**Hand-over after the customer visit: cantilever robot for a cube storage grid**

The customer rents storage robots to warehouses by the season. Units work long shifts in dry, dusty halls, then move to another site. They want a cantilever robot: the body stands on one cell and handles bins in the next. First call is 2,000 a year.

**Fixed by their grid**
- Cells are 705 x 505 mm, with double tracks both ways. Robots pass in neighbouring cells, so ours stays inside its own two, 705 x 1,010 mm. It never turns.
- Bins are 649 x 449 mm outside and 220 or 330 mm high. They are held at four slots, 31 mm wide through a 10 mm lip, 370 x 426 mm apart. The rim's corner holes, 624 x 424 mm apart, take 14 mm pins.
- Stacks are sixteen 330 mm bins deep. The top rim lies 110 mm below the track floor.
- Charging posts are 24 V. They push a plug onto a parked robot's two 8 mm pins, 52 mm apart and 38 mm above the track floor.

**Targets**
- Load: 30 kg of goods in a 5 kg bin.
- Travel: 2.7 m/s and 0.8 m/s² with a full bin.
- Hoist: 1.3 m/s.
- Change of direction: within 1.5 s, idle wheels raised at least 15 mm.
- Running time: 20 hours per charge at 100 W mean.
- Height at most 625 mm, mass at most 170 kg.
- Emergency stop within reach from above. If power or control fails, the robot stops within 7 m from full speed and keeps hold of its bin.
- Site staff change wheels and body panels with hand tools. Panels should come off with the wheels on.

Price level is middle: they compare offers, but a robot standing still costs them more than a dear part.

We build it as usual: our own machining, sheet-metal, welding and assembly shops, with outside suppliers for forgings, castings, plastics, rubber, extrusions, printing, gears, electronics, heat treatment and coating.

---

Positions: x runs across the robot, y from the middle of the body's cell toward the cantilever, z up from the track floor.

## What the grid and the bin demand

**1. Load cases.** The robot weighs an estimated 162 kg, 197 kg with a full bin.
- Travel: 197 x 0.8 = 158 N, plus 3% rolling drag, 58 N, makes 216 N. On a 65 mm wheel radius that is 14 N m.
- Hoist: 35 kg plus a gripper estimated at 6 kg is 402 N.
- Depth: the gripper's feet start 359 mm up, so the lowest rim is 359 + 110 + 15 x 330 = 5,419 mm down. I provide 5,500 mm.

**2. Batteries as counterweight.** The full bin hangs 320 mm outside the front Y wheels, which stand at y 185. Without added steel, I estimate the robot at 147 kg and its mass centre at y 35.
- Holding moment: 147 x 0.150 = 22.1 kg m. Bin: 35 x 0.320 = 11.2 kg m.
- A lithium pack would save about 40 kg at y -90, or 11 kg m. The rest would barely balance the bin at rest, with nothing left for braking.
- So I take two 12 V, 105 Ah AGM batteries, 62 kg together, set toward the rear wall. They hold 2,520 Wh.
- Behind them a 15 kg steel plate at y -214, screwed to the rear posts, adds 15 x 0.399 = 6 kg m. Braking with goods off centre needs it (see Weak spots). It moves the mass centre to y 12.

## Two directions without turning

**3. One motor per direction.** Eight wheel motors would need eight power stages, with half of them always idle, and a lightly loaded rear wheel could spin alone. Instead, one 750 W brushed servo drives four wheels through toothed belts.
- Ratio: 60/20 x 44/20 = 6.6.
- Torque: 2.4 x 6.6 x 0.95 = 15 N m, against 14 needed.
- Speed: 3,000 rpm / 6.6 on a 130 mm wheel is 3.09 m/s.

**4. The whole Y drive moves.** A Y motor fixed in the body would see its 108 mm belt centres change by up to 11 mm during the shift. So motor, shaft, belts and wheels ride on two 10 mm carrier plates, on four size 15 profile rails.

**5. Cranks past dead centre.** Four screw jacks would have to be kept in step. One worm gear motor turns a cross shaft with a 20 mm crank at each end.
- Torque: 1,850 N x 0.020 m = 37 N m, against 40 rated.
- The cranks stop 3 degrees past dead centre, so the weight holds them on their stops and not on the gearing.
- The shaft lies at y 100, right under the mass centre of the loaded robot. That of the empty one is at y 12.

**6. Wheels as wear parts.** Each wheel is held by five M5 screws on a toothed hub that keeps its belt and bearings. With a full bin a front Y wheel carries about 750 N at rest, 43 mm outside its plate. The outer 6002 bearing then sees 750 x 28.5 / 22 = 970 N before belt pull, against about 5.6 kN dynamic rating. All wheel bearings are sealed against the dust.

## Lifting over the open cell

**7. Tapes, not ropes.** A 3 mm rope on a 63 mm drum needs about 26 turns, so it would wander 80 mm sideways. A steel tape of 16 x 0.15 mm winds on itself and stays in line. Four tapes also carry the gripper's 24 V supply, which saves a trailing cable and its reel. The reel shafts are live, so phenolic bushes insulate their bearings.
- Each reel is keyed to its shaft. Held by set screws alone, it could slip at a snag or a hard brake stop and let a full bin drop.
- The gripper is levelled at its tape clamps. A 10 mm slot in each tape's lower end leaves the M4 screw 6 mm of travel, against 2.8 mm for half a tooth of the reel belt.
- Three screws at 0.8 N m press about 3 kN on the tape and hold 600 N at a friction of 0.1, against 100 N a tape. If it slips, the slot's end stops it.

**8. Hoist drive.** A third servo works through gears (80/22) and a belt (44/24), 6.67 to 1.
- Torque: 15.2 N m rated, against 402 N x 0.036 m = 14.5 N m on a full coil.
- Speed: 1.5 m/s near the core.
- An 8 N m spring-applied brake on the motor gives 53 N m at the reels and closes without current.

**9. The rim is the cantilever.** Two extruded 6063 side profiles carry the reels. Each takes 201 N x 392 mm = 79 N m at its front bracket. The 6 x 91 mm inner wall alone would see about 10 MPa. The same section holds the lid on a ledge and the top edges of the side and rear covers in a slot.

**10. Jaws that a load cannot open.** Eight 3 mm steel jaws swing in the bin's slots and reach 7 mm under the lip: 343 N / 8 over 7 x 3 mm is 2 MPa. An eccentric on each long side turns all round in a closed yoke, so it meets no end stop. It rests on dead centre, where the load cannot turn it.

## Stopping without power

**11. Fail-safe wiring.** The stop button stands up through the lid. Pressing it, or losing the supply or the controller, drops a relay that lays 0.47 ohm across the drives' supply. The motor then brakes the robot.

**12. Leads.** Heavy leads are AWG10, with a 60 A fuse on each battery and a 50 A main fuse. Cables are tied to screwed saddles, with free loops to the moving carriers.

## Making 2,000 a year

- **Covers, base, tray, lid:** 5052 sheet, laser-cut and folded (the rear cover stays flat); no tooling. Outside sheets are powder coated.
- **Wheel plates, carriers, side plates:** 6061, laser-cut, then drilled and reamed in jigs. The wheel axles' positions depend on the jigs, not on the cut edge.
- **Rim, sills, wheel hubs:** extruded. The rim needs one die for four mitred lengths; the hub's teeth come with the bar.
- **Wheels:** 16,000 a year pay for a die-casting tool in A380. Rim and hub seat are machined and the tyre is moulded on.
- **Shafts, axles, reels, pins:** turned. Shaft journals are ground, and the reels' keyways broached.
- **Charge housing, tape keepers:** injection moulded, with draft.
- **Jaws, links, cranks:** laser-cut steel, reamed and zinc plated.
- **Counterweight:** 15 mm steel plate, laser-cut, with two bars welded on, then drilled and painted.
- **Bought:** motors, brake, rails, bearings, belts, pulleys, batteries, sensors, radio and switches.

## Assembly and service

1. Build the X shaft, wheel plates and X motor onto the base.
2. Dowel each side plate to its posts on the bench, add the rails, then fit both sides, the hubs and the X belts.
3. Fit the track shift, then the carriers with the Y drive. Tighten the tie bar's last joint after running them up and down.
4. Fit the hoist gearbox, boards and harnesses.
5. Clamp the batteries and screw the steel plate to the rear posts before the cantilever is loaded.
6. Lower the finished rim onto the posts and tension the lift belt with its draw screw.
7. Fit covers and wheels, hang the gripper, level it at its tape clamps and lay the lid on.

## Check against the brief

| Target | Verdict |
|---|---|
| Inside 705 x 1,010 mm | Met: 700 x 988, with 2.5 mm left at the wheels |
| Height 625 mm | Met: 545, or 565 with the body raised |
| Mass 170 kg | Not shown: 162 is an estimate, only 8 kg under. All drawn and bought parts must be summed before release; if they pass 170, the frame plates must be lightened |
| Bin of 35 kg | Met for single lifts: peak hoist torque is 21.5 N m against 14.5. Long duty to be tested: the rated 15.2 N m is only 5% over the need, and counts on 95% efficiency |
| Sixteen bins deep | Met: 81 mm to spare, or 61 with the body raised |
| 2.7 m/s, 0.8 m/s² | Speed met by calculation: 3.09 m/s. Acceleration to be tested: it takes 14 of 15 N m, and the rolling drag is a guess. The inertia of rotor and wheels isn't in that sum and must be added first |
| Hoist 1.3 m/s | Met by calculation at the motor's rated 24 V: 1.5 at the slowest coil. The speed on nearly empty batteries must still be worked out |
| Direction change 1.5 s, 15 mm | Raise met: 20 mm. Time to be tested: 186 degrees at 180 degrees/s is 1.03 s plus run-up |
| 20 h at 100 W | Met with new batteries: 2,000 of 2,520 Wh. Once they have lost a fifth of their capacity, nothing is left over |
| Charging posts | Met with the body down: 8 mm pins, 52 apart, 38 high |
| Emergency stop from above | Met: the button's head stands 42 mm above the lid, at 539 |
| Stop within 7 m | To be tested; estimate 5.4 to 6.5 m |
| Bin held without power | Met at rest: the brake's 53 N m against 14.5, and the jaws' dead centre. To be tested when the brake closes while lowering, which jerks the tapes |
| Wheels changed with hand tools | Met: five screws |
| Panels off with wheels on | Met. In one piece the front cover would need two wheels off, so it is split at 133 mm, above the 130 mm wheels. The upper part moves forward and off sideways, in the 54 mm before the gripper; the lower part then lifts out from behind the wheels |
| Middle price | Not costed: shop times and suppliers' prices must be gathered before we make an offer |
| Their bins | Met: jaws 370 x 426 apart, 14 mm pins 624 x 424 apart; a 330 mm bin hangs 27 mm above the track floor |
| Dusty halls, moves between sites | Open: the wheel bearings are sealed, but the base has open air slots, which need filters or a dust test. Lifting points aren't in the model yet and must be added |

**Weak spots**
- With a full bin, and the mass centre at an estimated height of 0.28 m, the robot without its steel plate would tip at 10.9 x 9.81 / (182 x 0.28) = 2.1 m/s². Goods 100 mm off centre outward would bring that to 1.5. The Hall sensor in the Y motor's lead opens its bridge at 38 A, which would hold that robot to about 1.3, but rolling drag adds 0.3 in braking, and 1.6 is over 1.5. With the 15 kg of steel at y -214, such a load tips at (10.9 - 3 + 15 x 0.399) x 9.81 / (197 x 0.28) = 2.5 m/s², and braking reaches 1.2 + 0.3 = 1.5. As the height is an estimate, hard braking with such a load needs a test first. At 162 kg, travel takes 14 of 15 N m, the shift 37 of 40, and the stop up to 6.5 m; all three must be tested.
- As the reels are keyed, the tapes take the whole jerk of a snag or a hard brake stop. That load must still be worked out.
- Discharging AGM batteries by 80% each day shortens their life. This stays open: the change interval must be worked out from the maker's cycle life at that depth, and the buyer asked whether it suits him.

design.py (build123d, millimetres) builds the pieces and their assembly, and ends with product, the parts list, where each made piece names the folder of its shop programs. Its other words: bodies: what moves as one, the first standing still; joins: how the copies of a body hold; joints: a tree, each at 0 in the pose drawn; loops: pins that close a linkage; couples: gears, screws, belts and cables; rolls: how it runs on the floor; cables: drawn only; order: each copy with the way it comes from, and how far; show: about six seconds of the product at work; along: threaded on before the wire is fixed; edge: stands at a table's edge; carries: the load of its use; yearly: how many are made in a year; spec: the ratings, loads, sizes and flows of such a product; drives: what moves each axis; tools: tool points with their payload; harnesses: wires and cables with their ends, holds and runs, cut to length. Part 1 of 5:

FILE: design.py
"""Cantilever robot for a cube storage grid: eight wheels, track shift, tape hoist and bin gripper.

The origin is the middle of the body's grid cell, on the track floor. The cantilever points to +y.
"""
import math
from collections import defaultdict, namedtuple
from contextlib import contextmanager

from build123d import *


X, Y, Z = Vector(1, 0, 0), Vector(0, 1, 0), Vector(0, 0, 1)
BOTH = (-1, 1)
ON_BASE = (Align.CENTER, Align.CENTER, Align.MIN)

# Outside
WIDTH, LENGTH, HEIGHT = 700, 988, 545
CELL = 505  # grid pitch along the cantilever
BODY_X, BODY_Y = 329, 229  # outer faces of the side covers
COVER_T, COVER_TOP, CORNER_STRIP, FRONT_STRIP, SEAM = 1.5, 410, 50, 20, 0.5
END_Y = BODY_Y - COVER_T  # outer faces of the rear and front covers, and of their sills
SILL_TOP, SILL_T, SILL_GAP = 35, 3, 1.2
COVER_BOTTOM = SILL_TOP + SEAM
RIM_X, RIM_REAR, RIM_FRONT = 333, -233, 738
RIM_BOTTOM, RIM_CREASE, RIM_TOP = 405, 463, 497
RIM_W, RIM_LEAN, RIM_WALL, RIM_SKIN, RIM_LEDGE = 30, 8, 6, 3, 10
RIB_COUNT, RIB_PITCH, RIB_FIRST = 7, 7, 415
RIM_IN = RIM_X - RIM_W
STRIP_IN, STRIP_T = 11, 1  # the strips on top of the rim
LID_T, LID_GAP, TROUGH_DEPTH, TROUGH_Y = 2, 1, 15, (-184, -150)
WHEEL_D, WHEEL_W, WHEEL_RIM_D, WHEEL_PCD, WHEEL_SCREWS = 130, 18, 100, 46, 5
AXLE_Z = WHEEL_D / 2
X_AXLE, Y_AXLE = 235, 185  # half wheelbases
STOP_AT, STOP_COLLAR_D = (218, 110), 58
ANTENNA_X, ANTENNA_IN = 164, 20
GROMMET_X, GROMMET_Z, GROMMET_D = 222, 474, 16
CHARGE_W, CHARGE_H, CHARGE_D, CHARGE_Z, CHARGE_FLOOR = 84, 28, 18, 38, 3
CHARGE_PINS, CHARGE_PIN_D = [(s * 26, CHARGE_Z) for s in BOTH], 8
CHARGE_SCREWS = [(x, CHARGE_Z) for x in (-12, 0, 12)]
CAP_D, CAP_HOLE = 36, 30
SENSOR_Y, SENSOR_X, SENSOR_LEAD_Z, SENSOR_SEAT, PLUG_HOLE = 112, 150, 24, 13, 9.5
SENSOR_SCREWS = [(s * 5, 30.5) for s in BOTH]
SENSOR_W, SENSOR_L, SENSOR_FORK_AT, SENSOR_FORK = 18, 22.5, 13, 5

# Chassis
BASE_Z, BASE_T, BASE_X, BASE_EAR = 19, 3, 250, 213
PLATE_T, PLATE_Y, PLATE_X, PLATE_TOP = 10, 188, 270, 118  # wheel plates: thickness, inner face, half length, top
BAR_W, BAR_T, BAR_PITCH, POST_T = 40, 15, 22, 16  # flat bar of ties and posts
SIDE_X, SIDE_T, SIDE_TOP = 243, 6, 492
POST_X, POST_Y, POST_TOP = SIDE_X + SIDE_T + POST_T / 2, PLATE_Y - BAR_W / 2, 478
BASE_SCREWS = (-200, -100, 0, 100, 200)
PLATE_SCREWS = (43, 87)
SIDE_SCREWS, SIDE_DOWELS, SIDE_ROW, DOWEL_D = (31, 290, 395), (62, 350), -6, 6  # heights, and their row from the middle of a post
BULKHEAD_T, BULKHEAD_BOTTOM, BULKHEAD_TOP, BULKHEAD_SCREWS = 3, 120, 402, (140, 265, 375)
FRONT_SCREWS = [(x, 210) for x in (-230, 0, 230)]
COVER_SCREWS = [(s * 172, 110) for s in BOTH]  # clear of the wheels
CORNER_SCREW_X, REAR_CORNER_Z, FRONT_CORNER_Z, COVER_FLANGE = 316, 45, 145, (130, 290)
COVER_DROP = COVER_TOP - RIM_BOTTOM + 1  # takes a cover out of the slot in the rim
COVER_STANDOFF = END_Y - COVER_T - PLATE_Y - PLATE_T
BRACKET_Z = 445
Angle = namedtuple("Angle", "leg t length first second pitch")  # first, second: holes of each leg from the corner
CORNER_BRACKET, POST_BRACKET = Angle(35, 5, 40, 22, 22, 22), Angle(55, 6, 60, RIM_IN - POST_X, 35, 36)
RIM_TIE_Y, RIM_TIE_T = 470, 10
BELLY_T, BELLY_TOP, BELLY_SCREWS = 1, 417.5, [(y, 413) for y in (240, 385, 560, 690)]

# Batteries
BATTERY_L, BATTERY_W, BATTERY_H, BATTERY_STEP, BATTERY_STEP_X = 395, 110, 286, 30, 150
BATTERY_Y, BATTERY_PLAY, TERMINAL_X, TERMINAL_Y, TERMINAL_H = -90, 2, 175, 28, 5
TERMINAL_Z = BATTERY_H - BATTERY_STEP
FUSE_W, FUSE_H, FUSE_BUSH_T = 20, 10, 2
HOOD_WALL, HOOD_PEG_D, HOOD_PEGS = 1.5, 5, [(x, 0) for x in (162, 186)]
BATTERY_STOPS = [(a * (BATTERY_L / 2 + BATTERY_PLAY), b * BATTERY_W / 2) for a in BOTH for b in BOTH]
TRAY_Z, TRAY_T, TRAY_R, TRAY_LIP = 189, 3, 4, 40
TRAY_SCREWS = [(y, 215) for y in (-115, -65, 0)]
PAD_L, PAD_T, PAD_R = 280, 2, 3
BATTERY_BAR_Z = TRAY_Z + BATTERY_H + PAD_T + BAR_T / 2
WEIGHT_X, WEIGHT_Z, WEIGHT_T, WEIGHT_BAR = 275, (125, 342), 15, 20  # 15 kg of steel behind the batteries; its bars hold it off the tray
WEIGHT_POINTS = [(s * POST_X, z) for s in BOTH for z in (145, 322)]

# Shafts, 6002 bearings, DIN 6885 keys and HTD 5M belts
SHAFT_D, REEL_SHAFT_D, END_FLOAT = 17, 20, 0.5
BEARING_BORE, BEARING_OD, BEARING_W, LIP_D = 15, 32, 9, 28
JOURNAL_D, SLIDING_SEAT_D = 15.01, 32.02  # k6 and H7, where the shaft turns
AXLE_D, SEAT_D = 14.98, 31.98  # g6 and N7, where the hub turns
SEAT_DEPTH = 8
KEY_LONG, KEY_SHORT, KEY_AT, KEY_GRIP = 20, 14, 11, 0.03  # seats P9
Key = namedtuple("Key", "w sink way")  # width, and depth in shaft and hub
PITCH, LAND, BACK, GROOVE_DEPTH, GROOVE_W = 5, 0.57, 1.17, 2.16, 3.1
BELT_W, LIFT_BELT_W, PULLEY_HUB, SMALL_HUB_D, LARGE_HUB_D = 15, 25, 5.5, 28, 38
BELT_PLAY, WHEEL_BELT_PLAY = 2, 1  # between a pulley's flanges; the drive pulleys' closer ones keep the wheel belts off the sills
SMALL_TEETH, LARGE_TEETH, HUB_TEETH, LAY_TEETH, REEL_TEETH, SYNC_TEETH = 20, 60, 44, 24, 44, 40
MOTOR_BELT, LIFT_BELT = 425, 540
HOUSING_D, HOUSING_FLANGE, HOUSING_H, HOUSING_BOSS, HOUSING_SPIGOT, HOUSING_PCD = 62, 5, 13, 40, 25, 51
CLIP_GROOVE, CLIP_SLOT, CLIP_T = 33.7, 1.3, 1.2  # DIN 472
CARTRIDGE_FLANGE, CARTRIDGE_LIP = 2, 30
PROUD = BEARING_W - SEAT_DEPTH  # a bearing stands this far out of its plate
CARTRIDGE_TOP = PROUD + PLATE_T + CARTRIDGE_FLANGE
X_BELT_TRAVEL, Y_BELT_TRAVEL = 10, 3  # of the slots that tighten the motor belts
BELT_SLACK, BELT_TAKE_UP = 5, 2  # the hoist's slots: shorter centres to lay a belt on, and longer ones to tighten it
BELT_TRAVEL, SLOT_OFFSET = BELT_SLACK + BELT_TAKE_UP, (BELT_SLACK - BELT_TAKE_UP) / 2
WASHER_T, SLOT_WASHER_T = 1.6, 3  # ISO 7089 and 7093 M6; DIN 6340
SPACER_D = 12

# Servo motor with an IEC 71 B14 face
MOTOR_D, MOTOR_L, MOTOR_FLANGE, MOTOR_SPIGOT, MOTOR_PCD, MOTOR_SHAFT = 102, 190, 105, 70, 85, 14
MOTOR_PULLEY_AT, MOTOR_LEAD_R, MOTOR_LEAD_Z = 6, 58, -185


def key_for(d):
    return Key(6, 3.5, 2.8) if d > 17 else Key(5, 3, 2.3)


def pitch_radius(teeth):
    return teeth * PITCH / (2 * math.pi)


def belt_centres(length, first, second):
    """Centre distance of two pulleys under a stock belt."""
    free = length - PITCH * (first + second) / 2
    return (free + math.sqrt(free**2 - 8 * (pitch_radius(first) - pitch_radius(second)) ** 2)) / 4


def other_leg(hypotenuse, leg):
    return math.sqrt(hypotenuse**2 - leg**2)


def around(radius, angles, centre=(0, 0)):
    return [(centre[0] + radius * math.cos(math.radians(a)), centre[1] + radius * math.sin(math.radians(a))) for a in angles]


def motor_screws(centre=(0, 0), turn=0):
    return around(MOTOR_PCD / 2, range(45 + turn, 405 + turn, 90), centre)


def housing_screws(centre=(0, 0)):
    return around(HOUSING_PCD / 2, (0, 120, 240), centre)


# Wheel unit, measured outward from its plate
HUB_FROM, HUB_TEETH_TO, HUB_TO, HUB_NOSE_D = 7.5, 25.5, 45, 58
INNER_BEARING, OUTER_BEARING, WHEEL_FACE, WHEEL_DISH = 10, 32, 52, 1.5
CLIP_AT, PILOT_AT = OUTER_BEARING + BEARING_W + 0.2, OUTER_BEARING + BEARING_W + END_FLOAT  # neither circlip nor wheel presses on a bearing
STUB_THREAD, STUB_COLLAR = 12, 26
BELT_PLANE, DRIVE_PULLEY_AT = 16, 1.5
ROLLER_D, ROLLER_THROW, ROLLER_WASHER_T = 40, 2, 1
ROLLER_BEARING = BELT_PLANE - BEARING_W / 2
BUSH_H = ROLLER_BEARING + BEARING_W + 0.2

# X drive as (x, z), Y drive as (y, z)
MOTOR_CENTRES = belt_centres(MOTOR_BELT, SMALL_TEETH, LARGE_TEETH)
X_SHAFT, X_MOTOR_Z, X_MOTOR_FACE = (0, 87), 74, -118
X_MOTOR = (-other_leg(MOTOR_CENTRES, X_SHAFT[1] - X_MOTOR_Z), X_MOTOR_Z)
X_ROLLERS = [(s * 41, 67) for s in BOTH]
FOOT_T = 6
FOOT_SCREWS = [(s * 40, y) for s in BOTH for y in (-28, -48)]
Y_SHAFT, Y_MOTOR_Z, Y_MOTOR_FACE, Y_MOTOR_TURN = (-80, 155), 100, 253, 50
Y_MOTOR = (Y_SHAFT[0] + other_leg(MOTOR_CENTRES, Y_SHAFT[1] - Y_MOTOR_Z), Y_MOTOR_Z)
Y_ROLLER = (-44, 106)
ROLLER_SETTINGS = dict(zip([*X_ROLLERS, Y_ROLLER], (210, 330, 90)))
Y_SPACERS = around(62, (65, 225, 315), Y_MOTOR)
MOTOR_PLATE_T = 6

# Track shift
CARRIER_X, CARRIER_Y, CARRIER_TOP = 288, 205, 228  # inner face, half length, top
SILL_Y, SILL_SCREWS = 160, (-135, -45, 45, 135)
RAIL_Z, RAIL_L, RAIL_W, RAIL_PITCH, CARRIAGE_PITCH = 180, 160, 15, 60, 26
RAIL_SEATS, RAIL_SEAT_DEPTH = {"Rear post": RAIL_W + 0.05, "Front post": RAIL_W + 1}, 1  # the rear seats locate their rails; the front rails float until they are tightened
RAIL_X = POST_X + POST_T / 2 - RAIL_SEAT_DEPTH
CARRIAGE_H = CARRIER_X - RAIL_X
SHIFT, SHIFT_SHAFT, LINK_L, LINK_T, CRANK_T = 20, (100, 110), 80, 8, 15
PIN_D, PIN_L, PIN_HEAD, LINK_BUSH_D = 12, 10, 18, 16
CRANK_X = CARRIER_X - PIN_L - CRANK_T
CRANK_W, CRANK_TAIL, CRANK_SLIT, PINCH_AT = 32, 20, 2, 13
CRANK_REST = math.degrees(math.asin(SHIFT / (2 * LINK_L)))  # above level, with all eight wheels down
PAST_CENTRE = 3  # degrees by which the cranks pass each dead centre, where the weight holds them on their stops
SHIFT_RANGE = [round(s * (90 + PAST_CENTRE) - CRANK_REST, 1) for s in BOTH]
CRANK_PIN, = around(SHIFT, [CRANK_REST], SHIFT_SHAFT)
CARRIER_PIN = (SHIFT_SHAFT[0], SHIFT_SHAFT[1] + LINK_L)
TIE_AT, TIE_GAP, TIE_FLOAT = (53, 204), 7, 1
WORM_W, WORM_CENTRES, QUILL_SCREW = 72, 40, 87
WORM_SCREWS = around(37.5, range(45, 360, 90))

# Hoist
TAPE_X, TAPE_Y, TAPE_W, LIFT = 266, 165, 16, 5500  # the gripper lands on the lowest of sixteen bins of 330
REEL_Z, REEL_CORE, REEL_HOLLOW, REEL_FLANGE, REEL_HUB, REEL_HUB_D, COIL_D = 449, 63, 52, 78, 10, 36, 72
REEL_MID = REEL_HUB + 2 + TAPE_W / 2 + 0.2
TAPE_SCREWS, TAPE_SCREW_R = (165, 195), REEL_CORE / 2 - 0.2  # angles round the core, even about 180 so that left and right tapes start level, and the level of their heads
REEL_KEYS = [s * (TAPE_X - REEL_MID + KEY_LONG / 2) for s in BOTH]
REEL_YS = [CELL + s * TAPE_Y - COIL_D / 2 for s in BOTH]
MODULE, PINION_TEETH, GEAR_TEETH, BACKLASH = 1.5, 22, 80, 0.08
GEAR_CENTRES = MODULE * (PINION_TEETH + GEAR_TEETH) / 2
GEAR_W, GEAR_FROM, PINION_W, PINION_HUB, PINION_AT, PINION_SCREW = 13.5, 3.5, 16, 9, 9, 5.5
GEAR_GAP, MOTOR_WALL, LAY_Z, LIFT_MOTOR_Y = 20, 15, 427, 90
GEAR_HUB_L, LAY_SEAT, LAY_RELIEF = GEAR_GAP - 2 * PROUD, SEAT_DEPTH + END_FLOAT / 2, 0.5
LAY = (REEL_YS[0] - other_leg(belt_centres(LIFT_BELT, LAY_TEETH, REEL_TEETH), REEL_Z - LAY_Z), LAY_Z)
LIFT_MOTOR = (LIFT_MOTOR_Y, LAY_Z - other_leg(GEAR_CENTRES, LAY[0] - LIFT_MOTOR_Y))
GEARBOX_L = MOTOR_WALL + GEAR_GAP + PLATE_T
LIFT_MOTOR_FACE = GEARBOX_L - SIDE_X
LAY_FROM, LAY_TO = -(MOTOR_WALL + GEAR_GAP + SEAT_DEPTH), 1 + PULLEY_HUB + LIFT_BELT_W + 4
LIFT_PULLEY_X, SYNC_PULLEY_X = LIFT_MOTOR_FACE + LAY_TO, 219
GEARBOX_LEAN = round(math.degrees(math.acos((LAY[0] - LIFT_MOTOR_Y) / GEAR_CENTRES)))  # of the line from motor to lay shaft
GEAR_ROOM, PINION_ROOM, MESH_ROOM, CASE_TOP_D, CASE_BOTTOM_D, CASE_EAR_D = 125, 98, 82, 133, 114, 14
CASE_SCREWS = around(69, (40, 130, 185, 315), LAY) + around(59, (200, 290), LIFT_MOTOR)
CASE_DOWELS = around(58, (7, 130), LIFT_MOTOR)
SEAL_D, SEAL_W, LAY_SEAL_W = 24, 7, 5  # DIN 3760
O_RING_BORE, O_RING_CORD, O_GROOVE_W, O_GROOVE_DEPTH = 95, 2, 2.7, 1.5  # round the motor's spigot and its screws
O_RING_R = (O_RING_BORE + O_RING_CORD) / 2
CASE_BOSS_Y, CASE_BOSS_TOP, BREATHER_Z, BREATHER_D = 36, 480, 465, 10
DRAW_Y, DRAW_Z = 26, 440  # the face of the bracket for the lift belt's draw screw, and the screw's height
GEARBOX_SCREWS, GEARBOX_LUG = around(75, (150, 225, 262), LIFT_MOTOR), 22  # all below the rim
BRAKE_D, BRAKE_L, BRAKE_KEY = 103, 49.8, 17
BRAKE_SCREWS = around(45, (90, 210, 330))
HANGER_REAR, HANGER_FRONT, HANGER_TOP, HANGER_HALF, HANGER_ARM = -53, 70, 43, 26, 18  # about a reel shaft, as (y, z)
HANGER_BOLTS, HANGER_BORE = [(-40, 33), (55, 33)], 38  # a socket passes the reel and its keeper
BUSH_GRIP = 0.05  # an insulating bush's interference in its hanger; its bore closes by as much, to a sliding seat
BUSH_SEAT_D = SLIDING_SEAT_D + BUSH_GRIP
KEEPER_R, KEEPER_WALL, KEEPER_W, KEEPER_ARC, KEEPER_DRAFT = COIL_D / 2 + 1.5, 3, 12, 224, 1  # it lies between the reel's flanges
KEEPER_TOP = RIM_IN - PLATE_T - TAPE_X + KEEPER_W / 2  # from the hanger's face
KEEPER_LEGS, KEEPER_LEG_D, KEEPER_LEG_BORE, KEEPER_FLOOR = [(-43.5, s * 17.5) for s in BOTH], 14, 10.2, 3
KEEPER_POST_D, KEEPER_PAD = 15, 5
KEEPER_POST, = around(KEEPER_R + KEEPER_POST_D / 2, [33])
SLACK_SENSOR_D, SLACK_SENSOR_L, SLACK_SENSOR_AT = 5, 25, KEEPER_R + 0.2
SLIP_RING_D, SLIP_RING_W, SLIP_RING_X, SLIP_RING_SCREW = 40, 14, 275, 4
BRUSH_SCREWS, BRUSH_END, BRUSH_FOOT, BRUSH_Z = [(-47, 0), (-57, 0)], -62, 20, 17.5
TAPE_OUT, TAPE_GUIDE_T, DOCK_X, DOCK_D = (REEL_CORE + COIL_D) / 4, 8, 22, 12
TAPE_GUIDE_SCREWS = [(4, s * 9) for s in BOTH]
TAPE_GUIDES = [(s, y + TAPE_OUT) for s in BOTH for y in REEL_YS]
DOCKS = [(s * (TAPE_X + DOCK_X), REEL_YS[1] + TAPE_OUT - CELL) for s in BOTH]
TOP_SENSOR_Y, TOP_SENSOR_IN, TOP_SENSOR_Z, TOP_SENSOR_NOSE = 410, 22, 420, 12  # its lens stays inside the belly cover
TOP_SENSOR_SCREWS = [(s * 11, 20) for s in BOTH]

# Gripper, about the middle of the next cell, for bins of 649 by 449
GRIP_X, GRIP_Y, GRIP_Z, GRIP_T, GRIP_TOP = 323, 223, 367, 4, 402
GRIP_FLOOR = GRIP_Z + GRIP_T
GRIP_POST_H = GRIP_TOP - COVER_T - GRIP_FLOOR
GUIDE_D, GUIDE_L, GUIDE_NOSE, GUIDE_TIP_D = 14, 85, 26, 2.5
GUIDES = [(a * 312, b * 212) for a in BOTH for b in BOTH]
FEELERS = [(a * 310, b * 176) for a in BOTH for b in BOTH]
FEELER_L, FEELER_STROKE, FEELER_D, FEELER_FOOT_D = 21, 16, 5, 12
LANDING_PADS, LANDING_H, LANDING_SEAT = [(a * 311, b * 150) for a in BOTH for b in BOTH], 8, 2.2  # over the bin's rim
HOOK_X, HOOK_Y, JAW_T, JAW_PIVOT, JAW_PIN_D, JAW_PLAY = 185, 213, 3, 22, 4, 0.5
JAW_Z, JAW_ARM, JAW_BOSS, FINGER_RISE, FINGER_D = GRIP_FLOOR + 8, 15, 6.5, 3, 6
CUT_PLAY = 0.4  # in laser-cut forks and seats
# A jaw's leg as it grips, in a slot 31 wide through a lip of 10: it stands upright, and its level ledge reaches 7 under the lip
JAW_LEG = [(-6, 1), (2, -11), (7.5, -17), (7.5, -32), (-0.5, -32), (-0.5, -35), (4.5, -44.5), (8.5, -45.5), (13.5, -28.5), (13.5, -17), (10, -10), (3, -3)]
HOOK_BLOCK, HOOK_BLOCK_L = 16, 56
HOOK_FACE = HOOK_Y - JAW_T / 2 - JAW_PLAY
HOOK_SCREWS = [(s * 12, -10.5) for s in BOTH]
CAM_D, CAM_L, CAM_THROW, CAM_Z, GRIP_MOTOR_FACE = 12, 9, 2, GRIP_FLOOR + 15.5, 199
BAR_PINS = [(s * HOOK_X - JAW_PIVOT - CAM_THROW, JAW_Z + JAW_ARM) for s in BOTH]
JAW_SWING = 2 * math.degrees(math.atan2(CAM_THROW, JAW_ARM))
YOKE_W, YOKE_BOTTOM, YOKE_ROOM = 24, GRIP_FLOOR + 1.5, CAM_D + 2 * CAM_THROW + 1
JAW_SENSOR_L, JAW_SENSOR_W, JAW_SENSOR_H, JAW_BEAM, JAW_BEAM_COVER = 14, 16, 6, 2, 0.6  # the beam from the fork's tips, and how far the yoke passes it
JAW_SENSOR_X, JAW_SENSOR_SCREWS = YOKE_W / 2 + CAM_THROW - JAW_BEAM_COVER - JAW_BEAM, [(10.5, s * 5) for s in BOTH]
JAW_BAR_Y = HOOK_Y - JAW_T - JAW_PLAY
GRIP_MOTOR_L = 62
GRIP_MOTOR_SCREWS = [(s * 8.5, 0) for s in BOTH]
GRIP_FOOT_SCREWS = [(s * 19, -12) for s in BOTH]
ANCHOR_H, CLAMP_T = 26, 3
ANCHOR_SCREWS = [(s * 6, BAR_T / 2) for s in BOTH]
CLAMP_SCREWS = [(x, 18) for x in (-13, 0, 13)]  # the middle one passes through the slot in the tape, which levels the gripper

# Boards: size, middle on the bulkhead as (x, z), screw holes
Board = namedtuple("Board", "w h at holes")
BOARD_T, STANDOFF_HOLE, STANDOFF_L, GRIP_STANDOFF_L = 1.6, 4.2, 12, 8
POWER_BOARD = Board(240, 110, (-110, 245), [(x, s * 50) for x in (-115, -60, 30, 115) for s in BOTH])
FUSE_BOARD = Board(170, 90, (140, 340), [(a * 80, b * 40) for a in BOTH for b in BOTH] + [(22.5, 40), (5, -40)])
FUSE_PEG = (74, 0)
CPU_BOARD = Board(90, 110, (165, 195), [(a * 40, b * 50) for a in BOTH for b in BOTH])
GRIP_BOARD = Board(90, 70, (0, 0), [(a * 40, b * 30) for a in BOTH for b in BOTH])
BOARD_Y = PLATE_Y + BULKHEAD_T - STANDOFF_L
HEAT_BAR_L, HEAT_BAR_W, HEAT_BAR_T, HEAT_BAR_AT = 180, 20, 8, (-125, 238)
HEAT_SCREWS = [(s * 70, 0) for s in BOTH]
PINS = {  # the nets of each signal plug, from pin 1 on
    "drives": "GND SHIFT_A SHIFT_B X_A X_B Y_A Y_B HOIST_A HOIST_B GND ENABLE CURRENT BRAKE TAPE_ON TAPE_RETURN GND Y_CURRENT GND +3V3 GND".split(),
    "supply": "LOGIC_24V GND RUN DRIVE_ON CHARGE_ON BUS_VOLTS CHARGER".split(),
    "radio": "RADIO_5V GND RADIO_TX RADIO_RX".split(),
    "panel": [net for name in ("MODE", "JOG", "GRIP") for net in (f"{name}_1", "GND", f"{name}_2")],
    "slack": [net for name in ("REAR", "FRONT") for net in ("SENSOR_5V", "GND", f"{name}_SLACK")],
    **{f"{name} encoder": ["SENSOR_5V", "GND", f"{name.upper()}_ENC_A", f"{name.upper()}_ENC_B"] for name in ("x", "y", "hoist", "shift")},
    **{f"{name} sensor": ["SENSOR_5V", "GND", f"{name.upper()}_SENSOR"] for name in ("x", "y", "top")},
    **{f"{name.lower()} grip": f"{name}_M1 GND {name}_ENC_A {name}_ENC_B +5V {name}_M2 +5V GND {name}_OPEN +5V GND {name}_LOCKED".split() for name in ("FRONT", "REAR")},
    **{f"{name} end": [f"{name.upper()}_BIN_1", "GND", tapes[0], tapes[1], "GND", f"{name.upper()}_BIN_2"] for name, tapes in (("right", ("TAPE", "GND")), ("left", ("GND", "TAPE")))},
}
RADIO_AT, RADIO_L, RADIO_W, RADIO_H, RADIO_JACK = (100, 320), 60, 40, 18, 8
RADIO_SCREWS = [(0, s * 26) for s in BOTH]
PANEL_Z, PANEL_T, PANEL_X, PANEL_YS = 472, 4, 135, (45, 135)
TOGGLES = [(x, 60) for x in (182, 202, 222)]
PANEL_SCREWS = [(y, 452) for y in (57, 80, 123)]

# Machined holes: where each starts, its way in, its size and its depth
Bore = namedtuple("Bore", "kind at along d depth through pitch sink", defaults=(0, 0))
COARSE = {3: 0.5, 4: 0.7, 5: 0.8, 6: 1, 8: 1.25, 10: 1.5, 12: 1.75}
CLEAR = {3: 3.4, 4: 4.5, 5: 5.5, 6: 6.6, 8: 9}
POINT = 0.3  # height of a drill's point over its diameter
SINK = 2.24  # an ISO 10642 head over its thread
RUN_OUT = 3  # pitches drilled past a blind thread


def tapped(d, points, along, depth, through=False, pitch=0, sink=0):
    return [Bore("tap", Vector(p), along, d, depth, through, pitch or COARSE[d], sink) for p in points]


def drilled(d, points, along, depth, sink=0):
    return [Bore("drill", Vector(p), along, d, depth, True, 0, sink) for p in points]


def reamed(d, points, along, depth):
    return [Bore("ream", Vector(p), along, d, depth, True) for p in points]


def moved(points, by):
    return [(x + by[0], y + by[1]) for x, y in points]


def square(pitch, centre=(0, 0)):
    return moved([(a * pitch / 2, b * pitch / 2) for a in BOTH for b in BOTH], centre)


def angle_holes(angle, first_d):
    zs = [s * angle.pitch / 2 for s in BOTH]
    return drilled(first_d, [(angle.first, 0, z) for z in zs], Y, angle.t) + drilled(CLEAR[5], [(0, angle.second, z) for z in zs], X, angle.t)


def bar_end_holes(*ends):
    return [h for x in ends for h in tapped(6, [(x, b * BAR_PITCH / 2, 0) for b in BOTH], X * -math.copysign(1, x), 17)]


def rim_wall(d, points):
    """Threads in a rim profile's inner wall, at (along, z)."""
    return tapped(d, [(s, RIM_W, z) for s, z in points], -Y, RIM_WALL, True)


def rim_corner_holes(start, end):
    inset = RIM_W + CORNER_BRACKET.first
    return rim_wall(5, [(s, BRACKET_Z + b * CORNER_BRACKET.pitch / 2) for s in (start + inset, end - inset) for b in BOTH])


def side_rim_holes(side):
    """The right profile runs along +y and the left one along -y."""
    m5 = [(a * (PLATE_Y - BAR_W - POST_BRACKET.second), BRACKET_Z + b * POST_BRACKET.pitch / 2) for a in BOTH for b in BOTH]
    m5 += [(RIM_TIE_Y + b * CORNER_BRACKET.pitch / 2, RIM_TIE_Z - CORNER_BRACKET.second) for b in BOTH]
    m4 = [p for y in REEL_YS for p in moved(BRUSH_SCREWS, (y, REEL_Z))] + moved(TOP_SENSOR_SCREWS, (TOP_SENSOR_Y, TOP_SENSOR_Z))
    m6 = [p for y in REEL_YS for p in moved(HANGER_BOLTS, (y, REEL_Z))]
    corners = rim_corner_holes(*sorted((side * RIM_REAR, side * RIM_FRONT)))
    return corners + rim_wall(6, [(side * y, z) for y, z in m6]) + rim_wall(5, [(side * y, z) for y, z in m5]) + rim_wall(4, m4 * (side > 0) + [(side * y, z) for y, z in BELLY_SCREWS])


RIM_TIE_Z = RIM_TOP - LID_T - RIM_TIE_T
TIE_SCREWS = [(TIE_AT[0], TIE_AT[1] + s * BAR_PITCH / 2) for s in BOTH]
TIE_BRACKET_SCREWS = moved(TIE_SCREWS, (-BAR_T / 2 - CORNER_BRACKET.second, 0))
DRAW_BRACKET_SCREWS = [(DRAW_Y - CORNER_BRACKET.first, DRAW_Z - k * CORNER_BRACKET.pitch) for k in (0, 1)]
BATTERY_BAR_SCREWS = [(BATTERY_Y + s * BAR_PITCH / 2, BATTERY_BAR_Z) for s in BOTH]
CARRIAGE_SCREWS = [p for s in BOTH for p in square(CARRIAGE_PITCH, (s * POST_Y, RAIL_Z))]
WHEEL_HOLES = around(WHEEL_PCD / 2, range(0, 360, 360 // WHEEL_SCREWS))
POST_HOLES = (
    tapped(6, [(0, BAR_W / 2, z) for z in PLATE_SCREWS], -Y, 12)
    + tapped(6, [(0, -BAR_W / 2, BRACKET_Z + s * POST_BRACKET.pitch / 2) for s in BOTH], Y, 17)
    + tapped(6, [(POST_T / 2, SIDE_ROW, z) for z in SIDE_SCREWS], -X, POST_T, True)
    + reamed(DOWEL_D, [(POST_T / 2, SIDE_ROW, z) for z in SIDE_DOWELS], -X, POST_T)
    + tapped(4, [(POST_T / 2, 0, RAIL_Z + k * RAIL_PITCH) for k in (-1, 0, 1)], -X, POST_T, True)
)
SIDE_PLATE_SCREWS, SIDE_PLATE_FLUSH, SIDE_PLATE_DOWELS = ([(s * (POST_Y + SIDE_ROW), z) for s in BOTH for z in zs] for zs in (SIDE_SCREWS[:-1], SIDE_SCREWS[-1:], SIDE_DOWELS))
SIDE_PLATE_HOLES = (
    tapped(5, housing_screws(SHIFT_SHAFT) + TRAY_SCREWS, Z, SIDE_T, True)
    + drilled(HOUSING_SPIGOT, [SHIFT_SHAFT], Z, SIDE_T)
    + reamed(DOWEL_D, SIDE_PLATE_DOWELS, Z, SIDE_T)
)
CARRIER_HOLES = (
    reamed(STUB_THREAD, [(s * Y_AXLE, AXLE_Z) for s in BOTH], Z, PLATE_T)
    + drilled(CLEAR[4], CARRIAGE_SCREWS, Z, PLATE_T)
    + drilled(CLEAR[6], TIE_SCREWS, Z, PLATE_T)
    + tapped(5, TIE_BRACKET_SCREWS, Z, PLATE_T, True)
    + tapped(6, [Y_ROLLER], Z, PLATE_T, True)
    + tapped(4, housing_screws(Y_SHAFT), Z, PLATE_T, True)
    + tapped(10, [CARRIER_PIN], Z, PLATE_T, True)
    + tapped(4, [(y, BASE_Z, PLATE_T / 2) for y in SILL_SCREWS], Y, 10)
)
SILL_W = BODY_X - COVER_T - SILL_GAP - CARRIER_X
SILL_HOLES = drilled(CLEAR[4], [(PLATE_T / 2, y, BASE_Z - SILL_T) for y in SILL_SCREWS], Z, SILL_T)
HOLES = {
    "Base": tapped(3, [(x, -END_Y, z) for x, z in CHARGE_SCREWS], Y, BASE_T, True)
    + tapped(3, [(SENSOR_X + x, END_Y, z) for x, z in SENSOR_SCREWS], -Y, BASE_T, True)
    + drilled(PLUG_HOLE, [(SENSOR_X, END_Y, SENSOR_LEAD_Z)], -Y, 2 * BASE_T),
    "Wheel plate": reamed(STUB_THREAD, [(s * X_AXLE, AXLE_Z) for s in BOTH], Z, PLATE_T)
    + drilled(CLEAR[6], [(s * POST_X, z) for s in BOTH for z in PLATE_SCREWS], Z, PLATE_T)
    + drilled(10, CHARGE_PINS, Z, PLATE_T)
    + tapped(6, X_ROLLERS, Z, PLATE_T, True)
    + tapped(4, COVER_SCREWS + housing_screws(X_SHAFT), Z, PLATE_T, True)
    + tapped(5, [(x, BASE_Z, PLATE_T / 2) for x in BASE_SCREWS], Y, 11),
    "Rear post": POST_HOLES + tapped(6, [(0, BAR_W / 2, z) for x, z in WEIGHT_POINTS if x > 0], -Y, 12),
    "Front post": POST_HOLES + tapped(5, [(0, BAR_W / 2, z) for z in BULKHEAD_SCREWS], -Y, 11),
    "Left side plate": SIDE_PLATE_HOLES
    + drilled(CLEAR[6], [(*p, SIDE_T) for p in SIDE_PLATE_FLUSH], -Z, SIDE_T, sink=6 * SINK)
    + tapped(5, DRAW_BRACKET_SCREWS, Z, SIDE_T, True),
    "Right side plate": SIDE_PLATE_HOLES
    + drilled(CLEAR[6], SIDE_PLATE_FLUSH, Z, SIDE_T, sink=6 * SINK)
    + drilled(CLEAR[4], PANEL_SCREWS, Z, SIDE_T)
    + tapped(4, moved(RADIO_SCREWS, RADIO_AT), Z, SIDE_T, True),
    "Carrier": CARRIER_HOLES,
    "Left sill": SILL_HOLES,
    "Right sill": SILL_HOLES
    + tapped(3, [(SILL_W, SENSOR_Y + y, z) for y, z in SENSOR_SCREWS], -X, SILL_T, True)
    + drilled(PLUG_HOLE, [(SILL_W, SENSOR_Y, SENSOR_LEAD_Z)], -X, SILL_T),
    "Tie bar": bar_end_holes(CARRIER_X) + tapped(6, [(CORNER_BRACKET.first - CARRIER_X, s * BAR_PITCH / 2, BAR_T / 2) for s in BOTH], -Z, BAR_T, True),
    "Tie bracket": angle_holes(CORNER_BRACKET, 6 + 2 * TIE_FLOAT),
    "Battery bar": bar_end_holes(-SIDE_X, SIDE_X),
    "Counterweight": drilled(CLEAR[6], [(*p, WEIGHT_BAR + WEIGHT_T) for p in WEIGHT_POINTS], -Z, WEIGHT_BAR + WEIGHT_T, sink=6 * SINK),
    "Bulkhead": tapped(3, [(*p, BULKHEAD_TOP) for p in FRONT_SCREWS], -Z, BULKHEAD_T, True),
    "Heat bar": tapped(4, HEAT_SCREWS, Z, HEAT_BAR_T, True),
    "Control panel": tapped(4, [(SIDE_X, *p) for p in PANEL_SCREWS], -X, PANEL_T, True) + drilled(22.3, [(*STOP_AT, PANEL_Z)], -Z, PANEL_T),  # IEC 60947-5-1 mounting hole
    "Motor foot": tapped(6, [(*p, BASE_Z) for p in FOOT_SCREWS], Z, FOOT_T, True) + drilled(CLEAR[6], [(x, 0, z) for x, z in motor_screws((0, X_MOTOR_Z))], -Y, FOOT_T),
    "Motor plate": tapped(6, Y_SPACERS, Z, MOTOR_PLATE_T, True),
    "Wheel": drilled(CLEAR[5], [(*p, WHEEL_FACE - WHEEL_DISH) for p in WHEEL_HOLES], -Z, WHEEL_FACE - WHEEL_DISH - HUB_TO, sink=5 * SINK),
    "Wheel hub": tapped(5, [(*p, HUB_TO) for p in WHEEL_HOLES], -Z, 12.5),
    "Roller bush": drilled(CLEAR[6], [(ROLLER_THROW, 0)], Z, BUSH_H) + [h for x, y in around(1, (135, 225)) for h in drilled(3, [(9.5 * x, 9.5 * y, 4)], Vector(-x, -y), 9.5)],  # for a tommy bar
    "Bearing housing": drilled(CLEAR[5], [(*p, HOUSING_FLANGE) for p in housing_screws()], -Z, HOUSING_FLANGE),
    "Bearing cartridge": drilled(CLEAR[4], [(*p, CARTRIDGE_TOP) for p in housing_screws()], -Z, CARTRIDGE_FLANGE),
    "Charge pin": drilled(2.5, [(CHARGE_PIN_D / 2, 0, 3)], -X, CHARGE_PIN_D),  # for a tommy bar
    "Slip ring": tapped(4, [(SLIP_RING_D / 2, 0, SLIP_RING_SCREW)], -X, 11, True),
    "Tape guide": tapped(3, TAPE_GUIDE_SCREWS, Z, TAPE_GUIDE_T, True),
    "Docking cone": tapped(4, [(0, 0)], Z, 8),
    "Crank": reamed(BEARING_BORE, [(0, 0)], Z, CRANK_T)
    + tapped(10, [(SHIFT, 0)], Z, CRANK_T, True)
    + drilled(CLEAR[6], [(-PINCH_AT, CRANK_W / 2, CRANK_T / 2)], -Y, (CRANK_W - CRANK_SLIT) / 2)
    + tapped(6, [(-PINCH_AT, -CRANK_W / 2, CRANK_T / 2)], Y, (CRANK_W - CRANK_SLIT) / 2, True),
    "Link": reamed(LINK_BUSH_D, [(0, 0), (LINK_L, 0)], Z, LINK_T),
    "Gearbox motor plate": drilled(CLEAR[6], CASE_SCREWS + motor_screws(LIFT_MOTOR), Z, MOTOR_WALL) + reamed(DOWEL_D, CASE_DOWELS, Z, MOTOR_WALL),
    "Gearbox case": drilled(CLEAR[6], CASE_SCREWS, Z, GEAR_GAP)
    + drilled(DOWEL_D + 0.1, CASE_DOWELS, Z, GEAR_GAP)
    + tapped(5, [(CASE_BOSS_Y, DRAW_Z, CORNER_BRACKET.second - PLATE_T)], X, 14)
    + tapped(BREATHER_D, [(CASE_BOSS_Y, BREATHER_Z, GEAR_GAP / 2)], X, 10, pitch=1)
    + drilled(7, [(CASE_BOSS_Y, BREATHER_Z, GEAR_GAP / 2)], X, 40),
    "Gearbox brake plate": tapped(6, CASE_SCREWS + GEARBOX_SCREWS, Z, PLATE_T, True)
    + tapped(5, moved(BRAKE_SCREWS, LIFT_MOTOR), Z, PLATE_T, True)
    + reamed(DOWEL_D, CASE_DOWELS, Z, PLATE_T),
    "Pinion": tapped(4, [(SMALL_HUB_D / 2, 0, PINION_SCREW)], -X, 7, True),
    "Rear hanger": tapped(4, [*KEEPER_LEGS, KEEPER_POST], Z, PLATE_T, True) + drilled(CLEAR[6], HANGER_BOLTS, Z, PLATE_T),
    "Front hanger": tapped(4, [*KEEPER_LEGS, KEEPER_POST], Z, PLATE_T, True),
    "Tape keeper": tapped(SLACK_SENSOR_D, [(-KEEPER_R - KEEPER_PAD, 0, KEEPER_TOP - KEEPER_W / 2)], X, KEEPER_PAD + 0.5, True, pitch=0.5),
    "Reel": tapped(5, [(-REEL_HUB_D / 2, 0, REEL_HUB / 2)], X, 9, True)
    + tapped(5, [(0, REEL_HUB_D / 2, REEL_HUB / 2)], -Y, 9, True)
    + [h for way in map(Vector, around(1, TAPE_SCREWS)) for h in tapped(3, [way * REEL_CORE / 2 + Z * REEL_MID], -way, 6, True, sink=3 * SINK + REEL_CORE - 2 * TAPE_SCREW_R)],
    "Rear rim": rim_corner_holes(-RIM_X, RIM_X)
    + tapped(10, [(s * ANTENNA_X, ANTENNA_IN, RIM_TOP - STRIP_T) for s in BOTH], -Z, RIM_WALL - STRIP_T, True, pitch=1)
    + drilled(GROMMET_D, [(GROMMET_X, RIM_W, GROMMET_Z)], -Y, RIM_WALL),
    "Front rim": rim_corner_holes(-RIM_X, RIM_X),
    "Left rim": side_rim_holes(-1),
    "Right rim": side_rim_holes(1),
    "Corner bracket": angle_holes(CORNER_BRACKET, CLEAR[5]),
    "Post bracket": angle_holes(POST_BRACKET, CLEAR[6]),
    "Rim tie": tapped(5, [(a * (RIM_IN - CORNER_BRACKET.first), b * CORNER_BRACKET.pitch / 2) for a in BOTH for b in BOTH], Z, RIM_TIE_T, True),
    "Sensor bracket": tapped(8, [(-TOP_SENSOR_IN, 0)], Z, 3, True, pitch=1),
    "Gripper plate": tapped(4, [(s * (x + a * HOOK_X), s * (y + HOOK_FACE)) for s in BOTH for a in BOTH for x, y in HOOK_SCREWS], Z, GRIP_T, True)
    + tapped(4, [(s * x, s * (y + GRIP_MOTOR_FACE)) for s in BOTH for x, y in GRIP_FOOT_SCREWS], Z, GRIP_T, True)
    + tapped(3, LANDING_PADS + [(a * (JAW_SENSOR_X + x), b * JAW_BAR_Y + y) for a in BOTH for b in BOTH for x, y in JAW_SENSOR_SCREWS], Z, GRIP_T, True)
    + tapped(8, FEELERS, Z, GRIP_T, True, pitch=1),
    "Gripper post": tapped(8, [(0, 0)], Z, 11) + tapped(4, [(0, 0, GRIP_POST_H)], -Z, 8),
    "Hook block": drilled(CLEAR[4], HOOK_SCREWS, Z, HOOK_BLOCK) + tapped(3, [(s * JAW_PIVOT, 0, JAW_Z - GRIP_FLOOR) for s in BOTH], -Y, 7),
    "Leading jaw": reamed(JAW_PIN_D, [(0, 0)], Z, JAW_T) + tapped(3, [(-CAM_THROW, JAW_ARM)], Z, JAW_T, True),
    "Trailing jaw": reamed(JAW_PIN_D, [(0, 0)], Z, JAW_T),
    "Jaw bar": reamed(JAW_PIN_D, BAR_PINS, Z, JAW_T),
    "Eccentric": reamed(4, [(-CAM_THROW, 0)], Z, CAM_L) + tapped(3, [(CAM_D / 2, 0, 2.8)], -X, 7, True),
    "Tape anchor": tapped(5, ANCHOR_SCREWS, Z, 15) + tapped(4, [(x, 0, z) for x, z in CLAMP_SCREWS], Y, BAR_T, True),
}


# Features that many pieces share. Each works on the part or sketch that is being built.
def bore_holes(holes):
    cutters = []
    for hole in holes:
        r, core = hole.d / 2, (hole.d - hole.pitch) / 2
        mouth = [(0, 0), (hole.sink / 2, 0), (r, hole.sink / 2 - r)] if hole.sink else [(0, 0), (r, 0)]
        floor = hole.depth + RUN_OUT * hole.pitch
        end = [(0, hole.depth)] if hole.through else [(core, hole.depth), (core, floor), (0, floor + 2 * POINT * core)]
        section = Face(Wire.make_polygon([(x, 0, z) for x, z in mouth + [(r, hole.depth)] + end]))
        cutters.append(Plane(hole.at, z_dir=hole.along) * Solid.revolve(section, 360, Axis.Z))
    add(cutters, mode=Mode.SUBTRACT)


def outline(points, mode=Mode.ADD):
    area = sum(a[0] * b[1] - b[0] * a[1] for a, b in zip(points, points[1:] + points[:1]))
    Polygon(*(points if area > 0 else points[::-1]), align=None, mode=mode)


def span(x0, x1, y0, y1, radius=0, mode=Mode.ADD):
    """A rectangle between two pairs of coordinates."""
    with Locations(((x0 + x1) / 2, (y0 + y1) / 2)):
        if radius:
            RectangleRounded(abs(x1 - x0), abs(y1 - y0), radius, mode=mode)
        else:
            Rectangle(abs(x1 - x0), abs(y1 - y0), mode=mode)


def window(x0, x1, y0, y1, radius=0):
    span(x0, x1, y0, y1, radius, Mode.SUBTRACT)


def discs(d, points, mode=Mode.ADD):
    with Locations(*points):
        Circle(d / 2, mode=mode)


def pierce(d, points):
    discs(d, points, Mode.SUBTRACT)


def slots(d, travel, points, mode=Mode.SUBTRACT, angle=0):
    with Locations(*points):
        SlotCenterToCenter(travel, d, rotation=angle, mode=mode)


def block(x0, x1, y0, y1, z0, z1, mode=Mode.ADD):
    with Locations(((x0 + x1) / 2, (y0 + y1) / 2, (z0 + z1) / 2)):
        Box(abs(x1 - x0), abs(y1 - y0), abs(z1 - z0), mode=mode)


def rod(d, z0, z1, points=((0, 0),), mode=Mode.ADD):
    with Locations(*[(x, y, z0) for x, y in points]):
        Cylinder(d / 2, z1 - z0, align=ON_BASE, mode=mode)


def turn(profile):
    """Revolves (diameter, z) corners about z."""
    with BuildSketch(Plane.XZ) as section:
        outline([(d / 2, z) for d, z in profile])
    revolve(section.sketch, Axis.Z)


def hexagon(flats, z0, z1, mode=Mode.ADD):
    with BuildSketch(Plane.XY.offset(z0)) as section:
        RegularPolygon(flats / 2, 6, major_radius=False)
    extrude(section.sketch, z1 - z0, mode=mode)


def fold(plane, points, thickness, radius, start, end):
    """Bent sheet: points are the corners of its middle line in the plane; it runs from start to end along the plane's normal."""
    corners = [Vector(p) for p in points]
    ways = [(b - a).normalized() for a, b in zip(corners, corners[1:])]
    edges, tips = [], []
    for offset in (-thickness / 2, thickness / 2):
        first = here = corners[0] + Z.cross(ways[0]) * offset
        for corner, before, after in zip(corners[1:], ways, ways[1:]):
            hand, half = math.copysign(1, before.cross(after).Z), math.radians(before.get_angle(after)) / 2
            inward = (after - before).normalized()
            centre = corner + inward * ((radius + thickness / 2) / math.cos(half))
            r = radius + thickness / 2 - hand * offset
            arc = [centre - Z.cross(before) * hand * r, centre - inward * r, centre - Z.cross(after) * hand * r]
            edges += [Edge.make_line(here, arc[0]), Edge.make_three_point_arc(*arc)]
            here = arc[2]
        tips.append((first, corners[-1] + Z.cross(ways[-1]) * offset))
        edges.append(Edge.make_line(here, tips[-1][1]))
    section = Face(Wire(edges + [Edge.make_line(a, b) for a, b in zip(*tips)]))
    extrude(plane.offset(start) * section, end - start, dir=plane.z_dir)


def keyway(bore, z0, z1):
    key = key_for(bore)
    block(0, bore / 2 + key.way, -key.w / 2, key.w / 2, z0, z1, Mode.SUBTRACT)


def keyseats(seats):
    """Seats on the +x side of a shaft, each as (shaft diameter, middle, length)."""
    for d, z, length in seats:
        key = key_for(d)
        with BuildSketch(Plane((d / 2 - key.sink, 0, z), x_dir=Z, z_dir=X)) as seat:
            SlotOverall(length, key.w - KEY_GRIP)
        extrude(seat.sketch, key.w, mode=Mode.SUBTRACT)


def toothed_outline(teeth):
    """An HTD 5M pulley."""
    tip, half = pitch_radius(teeth) - LAND, GROOVE_W / 2
    side = [(other_leg(tip, half + 0.15), half + 0.15), (tip - 1.1, half - 0.1), (tip - GROOVE_DEPTH, half - 0.95)]
    groove = [(r, -w) for r, w in side] + side[::-1]
    return [tuple(Vector(p).rotate(Axis.Z, 360 * k / teeth))[:2] for k in range(teeth) for p in groove]


def gear_face(teeth):
    """A 20 degree involute spur gear with a tooth on +x."""
    pitch, pressure = MODULE * teeth / 2, math.radians(20)
    base, root, tip = pitch * math.cos(pressure), pitch - 1.25 * MODULE, pitch + MODULE

    def point(r, k, side):
        roll = math.acos(min(base / r, 1))
        half = (math.pi * MODULE / 2 - BACKLASH) / (2 * pitch) + math.tan(pressure) - pressure - math.tan(roll) + roll
        return Vector(r, 0).rotate(Axis.Z, 360 * k / teeth + side * math.degrees(half))

    low, edges = max(base, root), []
    for k in range(teeth):
        for side in BOTH:
            edges.append(Edge.make_spline([point(low + (tip - low) * (i / 4) ** 1.5, k, side) for i in range(5)]))
            if root < base:
                edges.append(Edge.make_line(point(root, k, side), point(base, k, side)))
        edges += [Edge.make_line(point(tip, k, -1), point(tip, k, 1)), Edge.make_line(point(root, k, 1), point(root, k + 1, -1))]
    return Face(Wire(edges))


def belt_spans(wheels, offset=0):
    """Straight runs of a belt that goes anticlockwise round (centre, pitch radius); a roller on its back has a negative radius."""
    runs = []
    for (a, ra), (b, rb) in zip(wheels, wheels[1:] + wheels[:1]):
        line = Vector(b) - Vector(a)
        out = line.normalized().rotate(Axis.Z, -math.degrees(math.acos((ra - rb) / line.length)))
        runs.append((Vector(a) + out * (ra + offset), Vector(b) + out * (rb + offset)))
    return runs


def belt_line(wheels, offset=0, teeth=False):
    runs, edges = belt_spans(wheels, offset), []
    for (start, end), (onward, _) in zip(runs, runs[1:] + runs[:1]):
        way, points = (end - start).normalized(), [start]
        for k in range(3, int((end - start).length / PITCH) - 2) if teeth else ():  # teeth on the free runs only
            points += [start + way * (k * PITCH + s) + Z.cross(way) * h for s, h in ((-1.6, 0), (-0.8, 1.9), (0.8, 1.9), (1.6, 0))]
        edges += [Edge.make_line(a, b) for a, b in zip(points, points[1:] + [end])] + [Edge.make_tangent_arc(end, way, onward)]
    return Wire(edges)


def roller_centre(screw):
    return around(ROLLER_THROW, [ROLLER_SETTINGS[screw]], screw)[0]


def pulley_pair(centres, first, second):
    return [((0, 0), pitch_radius(first)), ((centres, 0), pitch_radius(second))]


HUB_R, SMALL_R, ROLLER_R = pitch_radius(HUB_TEETH), pitch_radius(SMALL_TEETH), -(ROLLER_D / 2 + BACK)

BELTS = {
    "X wheel belt": ([((-X_AXLE, AXLE_Z), HUB_R), ((X_AXLE, AXLE_Z), HUB_R), (roller_centre(X_ROLLERS[1]), ROLLER_R), (X_SHAFT, SMALL_R), (roller_centre(X_ROLLERS[0]), ROLLER_R)], BELT_W),
    "Y wheel belt": ([((-Y_AXLE, AXLE_Z), HUB_R), ((Y_AXLE, AXLE_Z), HUB_R), (Y_SHAFT, SMALL_R), (roller_centre(Y_ROLLER), ROLLER_R)], BELT_W),
    "Motor belt": (pulley_pair(MOTOR_CENTRES, SMALL_TEETH, LARGE_TEETH), BELT_W),
    "Lift belt": (pulley_pair(belt_centres(LIFT_BELT, LAY_TEETH, REEL_TEETH), LAY_TEETH, REEL_TEETH), LIFT_BELT_W),
    "Reel belt": (pulley_pair(2 * TAPE_Y, SYNC_TEETH, SYNC_TEETH), BELT_W),
}
PULLEYS = {  # teeth, bore, belt width, hub, flanges, the belt's play. One pulley of each pair has none, and the belt slides onto it from the side
    "Motor pulley": (SMALL_TEETH, MOTOR_SHAFT, BELT_W, SMALL_HUB_D, True, BELT_PLAY),
    "Drive pulley": (SMALL_TEETH, BEARING_BORE, BELT_W, SMALL_HUB_D, True, WHEEL_BELT_PLAY),
    "Shaft pulley": (LARGE_TEETH, SHAFT_D, BELT_W, LARGE_HUB_D, False, BELT_PLAY),
    "Lay pulley": (LAY_TEETH, BEARING_BORE, LIFT_BELT_W, SMALL_HUB_D, True, BELT_PLAY),
    "Lift pulley": (REEL_TEETH, REEL_SHAFT_D, LIFT_BELT_W, LARGE_HUB_D, False, BELT_PLAY),
    "Reel pulley": (SYNC_TEETH, REEL_SHAFT_D, BELT_W, LARGE_HUB_D, True, BELT_PLAY),
    "Plain reel pulley": (SYNC_TEETH, REEL_SHAFT_D, BELT_W, LARGE_HUB_D, False, BELT_PLAY),
}


# Rim, lid and covers
RIBS = [p for k in range(RIB_COUNT) for z in [RIB_FIRST + k * RIB_PITCH] for p in ((0, z - 2), (1, z - 1), (1, z + 1), (0, z + 2))]
SLOT_FROM, SLOT_TO, SLOT_TOP = RIM_X - BODY_X - 0.5, RIM_X - BODY_X + 2 * COVER_T + 0.5, COVER_TOP + 1  # takes the covers' top edges
RIM_SECTION = [
    (0, RIM_BOTTOM), *RIBS, (0, RIM_CREASE), (RIM_LEAN, RIM_TOP), (STRIP_IN, RIM_TOP), (STRIP_IN, RIM_TOP - STRIP_T), (RIM_W, RIM_TOP - STRIP_T), (RIM_W, RIM_TOP - LID_T),
    (RIM_W + RIM_LEDGE, RIM_TOP - LID_T), (RIM_W + RIM_LEDGE, RIM_TOP - LID_T - 2.5), (RIM_W, RIM_TOP - LID_T - 2.5),
    (RIM_W, RIM_BOTTOM), (SLOT_TO, RIM_BOTTOM), (SLOT_TO, SLOT_TOP), (SLOT_FROM, SLOT_TOP), (SLOT_FROM, RIM_BOTTOM),
]
RIM_HOLLOW = [
    (RIM_SKIN, SLOT_TOP + 2.5), (RIM_SKIN, RIM_CREASE), (RIM_LEAN + 1.5, RIM_TOP - RIM_WALL), (RIM_W - RIM_WALL, RIM_TOP - RIM_WALL),
    (RIM_W - RIM_WALL, RIM_BOTTOM + 2.5), (SLOT_TO + 2.5, RIM_BOTTOM + 2.5), (SLOT_TO + 2.5, SLOT_TOP + 2.5),
]
RIM_ENDS = {"Rear rim": (-RIM_X, RIM_X), "Front rim": (-RIM_X, RIM_X), "Right rim": (RIM_REAR, RIM_FRONT), "Left rim": (-RIM_FRONT, -RIM_REAR)}


def rim_profile(name):
    """A mitred length along x, its ribbed face on y = 0. The side lengths are the cantilever's beams."""
    start, end = RIM_ENDS[name]
    deep = RIM_W + RIM_LEDGE + 1
    with BuildPart() as rim:
        with BuildSketch(Plane.YZ.offset(start)):
            outline(RIM_SECTION)
            outline(RIM_HOLLOW, Mode.SUBTRACT)
        extrude(amount=end - start)
        with BuildSketch():
            outline([(start - 1, -1), (end + 1, -1), (end - deep, deep), (start + deep, deep)])
        extrude(amount=HEIGHT, mode=Mode.INTERSECT)
        bore_holes(HOLES[name])
    return rim.part


def make_rear_rim():
    return rim_profile("Rear rim")


def make_front_rim():
    return rim_profile("Front rim")


def make_left_rim():
    return rim_profile("Left rim")


def make_right_rim():
    return rim_profile("Right rim")


STRIP_W = RIM_W - STRIP_IN - SEAM


def top_strip(length, holes=()):
    """It lies along x in the rebate of the rim. The end strips run right across and cover the mitres."""
    with BuildPart() as strip:
        with BuildSketch():
            span(-length / 2, length / 2, RIM_W - STRIP_W, RIM_W, 1)
            if holes:
                pierce(10.5, holes)
        extrude(amount=STRIP_T)
    return strip.part


def make_rear_strip():
    return top_strip(2 * (RIM_IN + STRIP_W), [(s * ANTENNA_X, ANTENNA_IN) for s in BOTH])


def make_front_strip():
    return top_strip(2 * (RIM_IN + STRIP_W))


def make_side_strip():
    return top_strip(RIM_FRONT - RIM_REAR - 2 * (RIM_W + SEAM))


def make_lid():
    """It lies on the rim's ledge; the trough along its rear edge is the hand grip, with upright walls for the fingers."""
    mid, half = RIM_TOP - LID_T / 2, RIM_IN - RIM_LEDGE - 1
    rear, front = TROUGH_Y
    flat_from = front + 6
    trough = [(rear, mid), (rear, mid - TROUGH_DEPTH), (front, mid - TROUGH_DEPTH), (front, mid)]
    with BuildPart() as lid:
        with BuildSketch(Plane.XY.offset(RIM_TOP - LID_T)):
            span(LID_GAP - RIM_IN, RIM_IN - LID_GAP, flat_from, RIM_FRONT - RIM_W - LID_GAP, 2)
            pierce(STOP_COLLAR_D + 4, [STOP_AT])
        extrude(amount=LID_T)
        fold(Plane.YZ, [(RIM_REAR + RIM_W + LID_GAP, mid), *trough, (flat_from, mid)], LID_T, LID_T, -half, half)
    return lid.part


def make_belly_cover():
    """It shuts the cantilever's underside."""
    x, z = RIM_IN - BELLY_T / 2, RIM_BOTTOM + BELLY_T / 2
    with BuildPart() as cover:
        fold(Plane.XZ, [(-x, BELLY_TOP), (-x, z), (x, z), (x, BELLY_TOP)], BELLY_T, BELLY_T, RIM_W + 1 - RIM_FRONT, SEAM - END_Y)
        with BuildSketch(Plane.XY.offset(RIM_BOTTOM)):
            discs(11, [(RIM_IN - TOP_SENSOR_IN, TOP_SENSOR_Y)])
            for s, y in TAPE_GUIDES:
                span(s * TAPE_X - 12, s * TAPE_X + 12, y - 5, y + 5, 2)
                discs(CLEAR[3], [(s * (TAPE_X + u), y + v) for u, v in TAPE_GUIDE_SCREWS])
            discs(DOCK_D + 3, moved(DOCKS, (0, CELL)))
        extrude(amount=BELLY_T, mode=Mode.SUBTRACT)
        with BuildSketch(Plane.YZ):
            discs(CLEAR[4], BELLY_SCREWS)
        extrude(amount=RIM_IN, both=True, mode=Mode.SUBTRACT)
    return cover.part


HUB_GAP = HUB_NOSE_D / 2 + 2


def hub_notches(centres, rise=0):
    """Open to the cover's lower edge, and hidden by the wheels."""
    for s in centres:
        span(s - HUB_GAP, s + HUB_GAP, 0, AXLE_Z + rise)
        discs(2 * HUB_GAP, [(s, AXLE_Z + rise)])
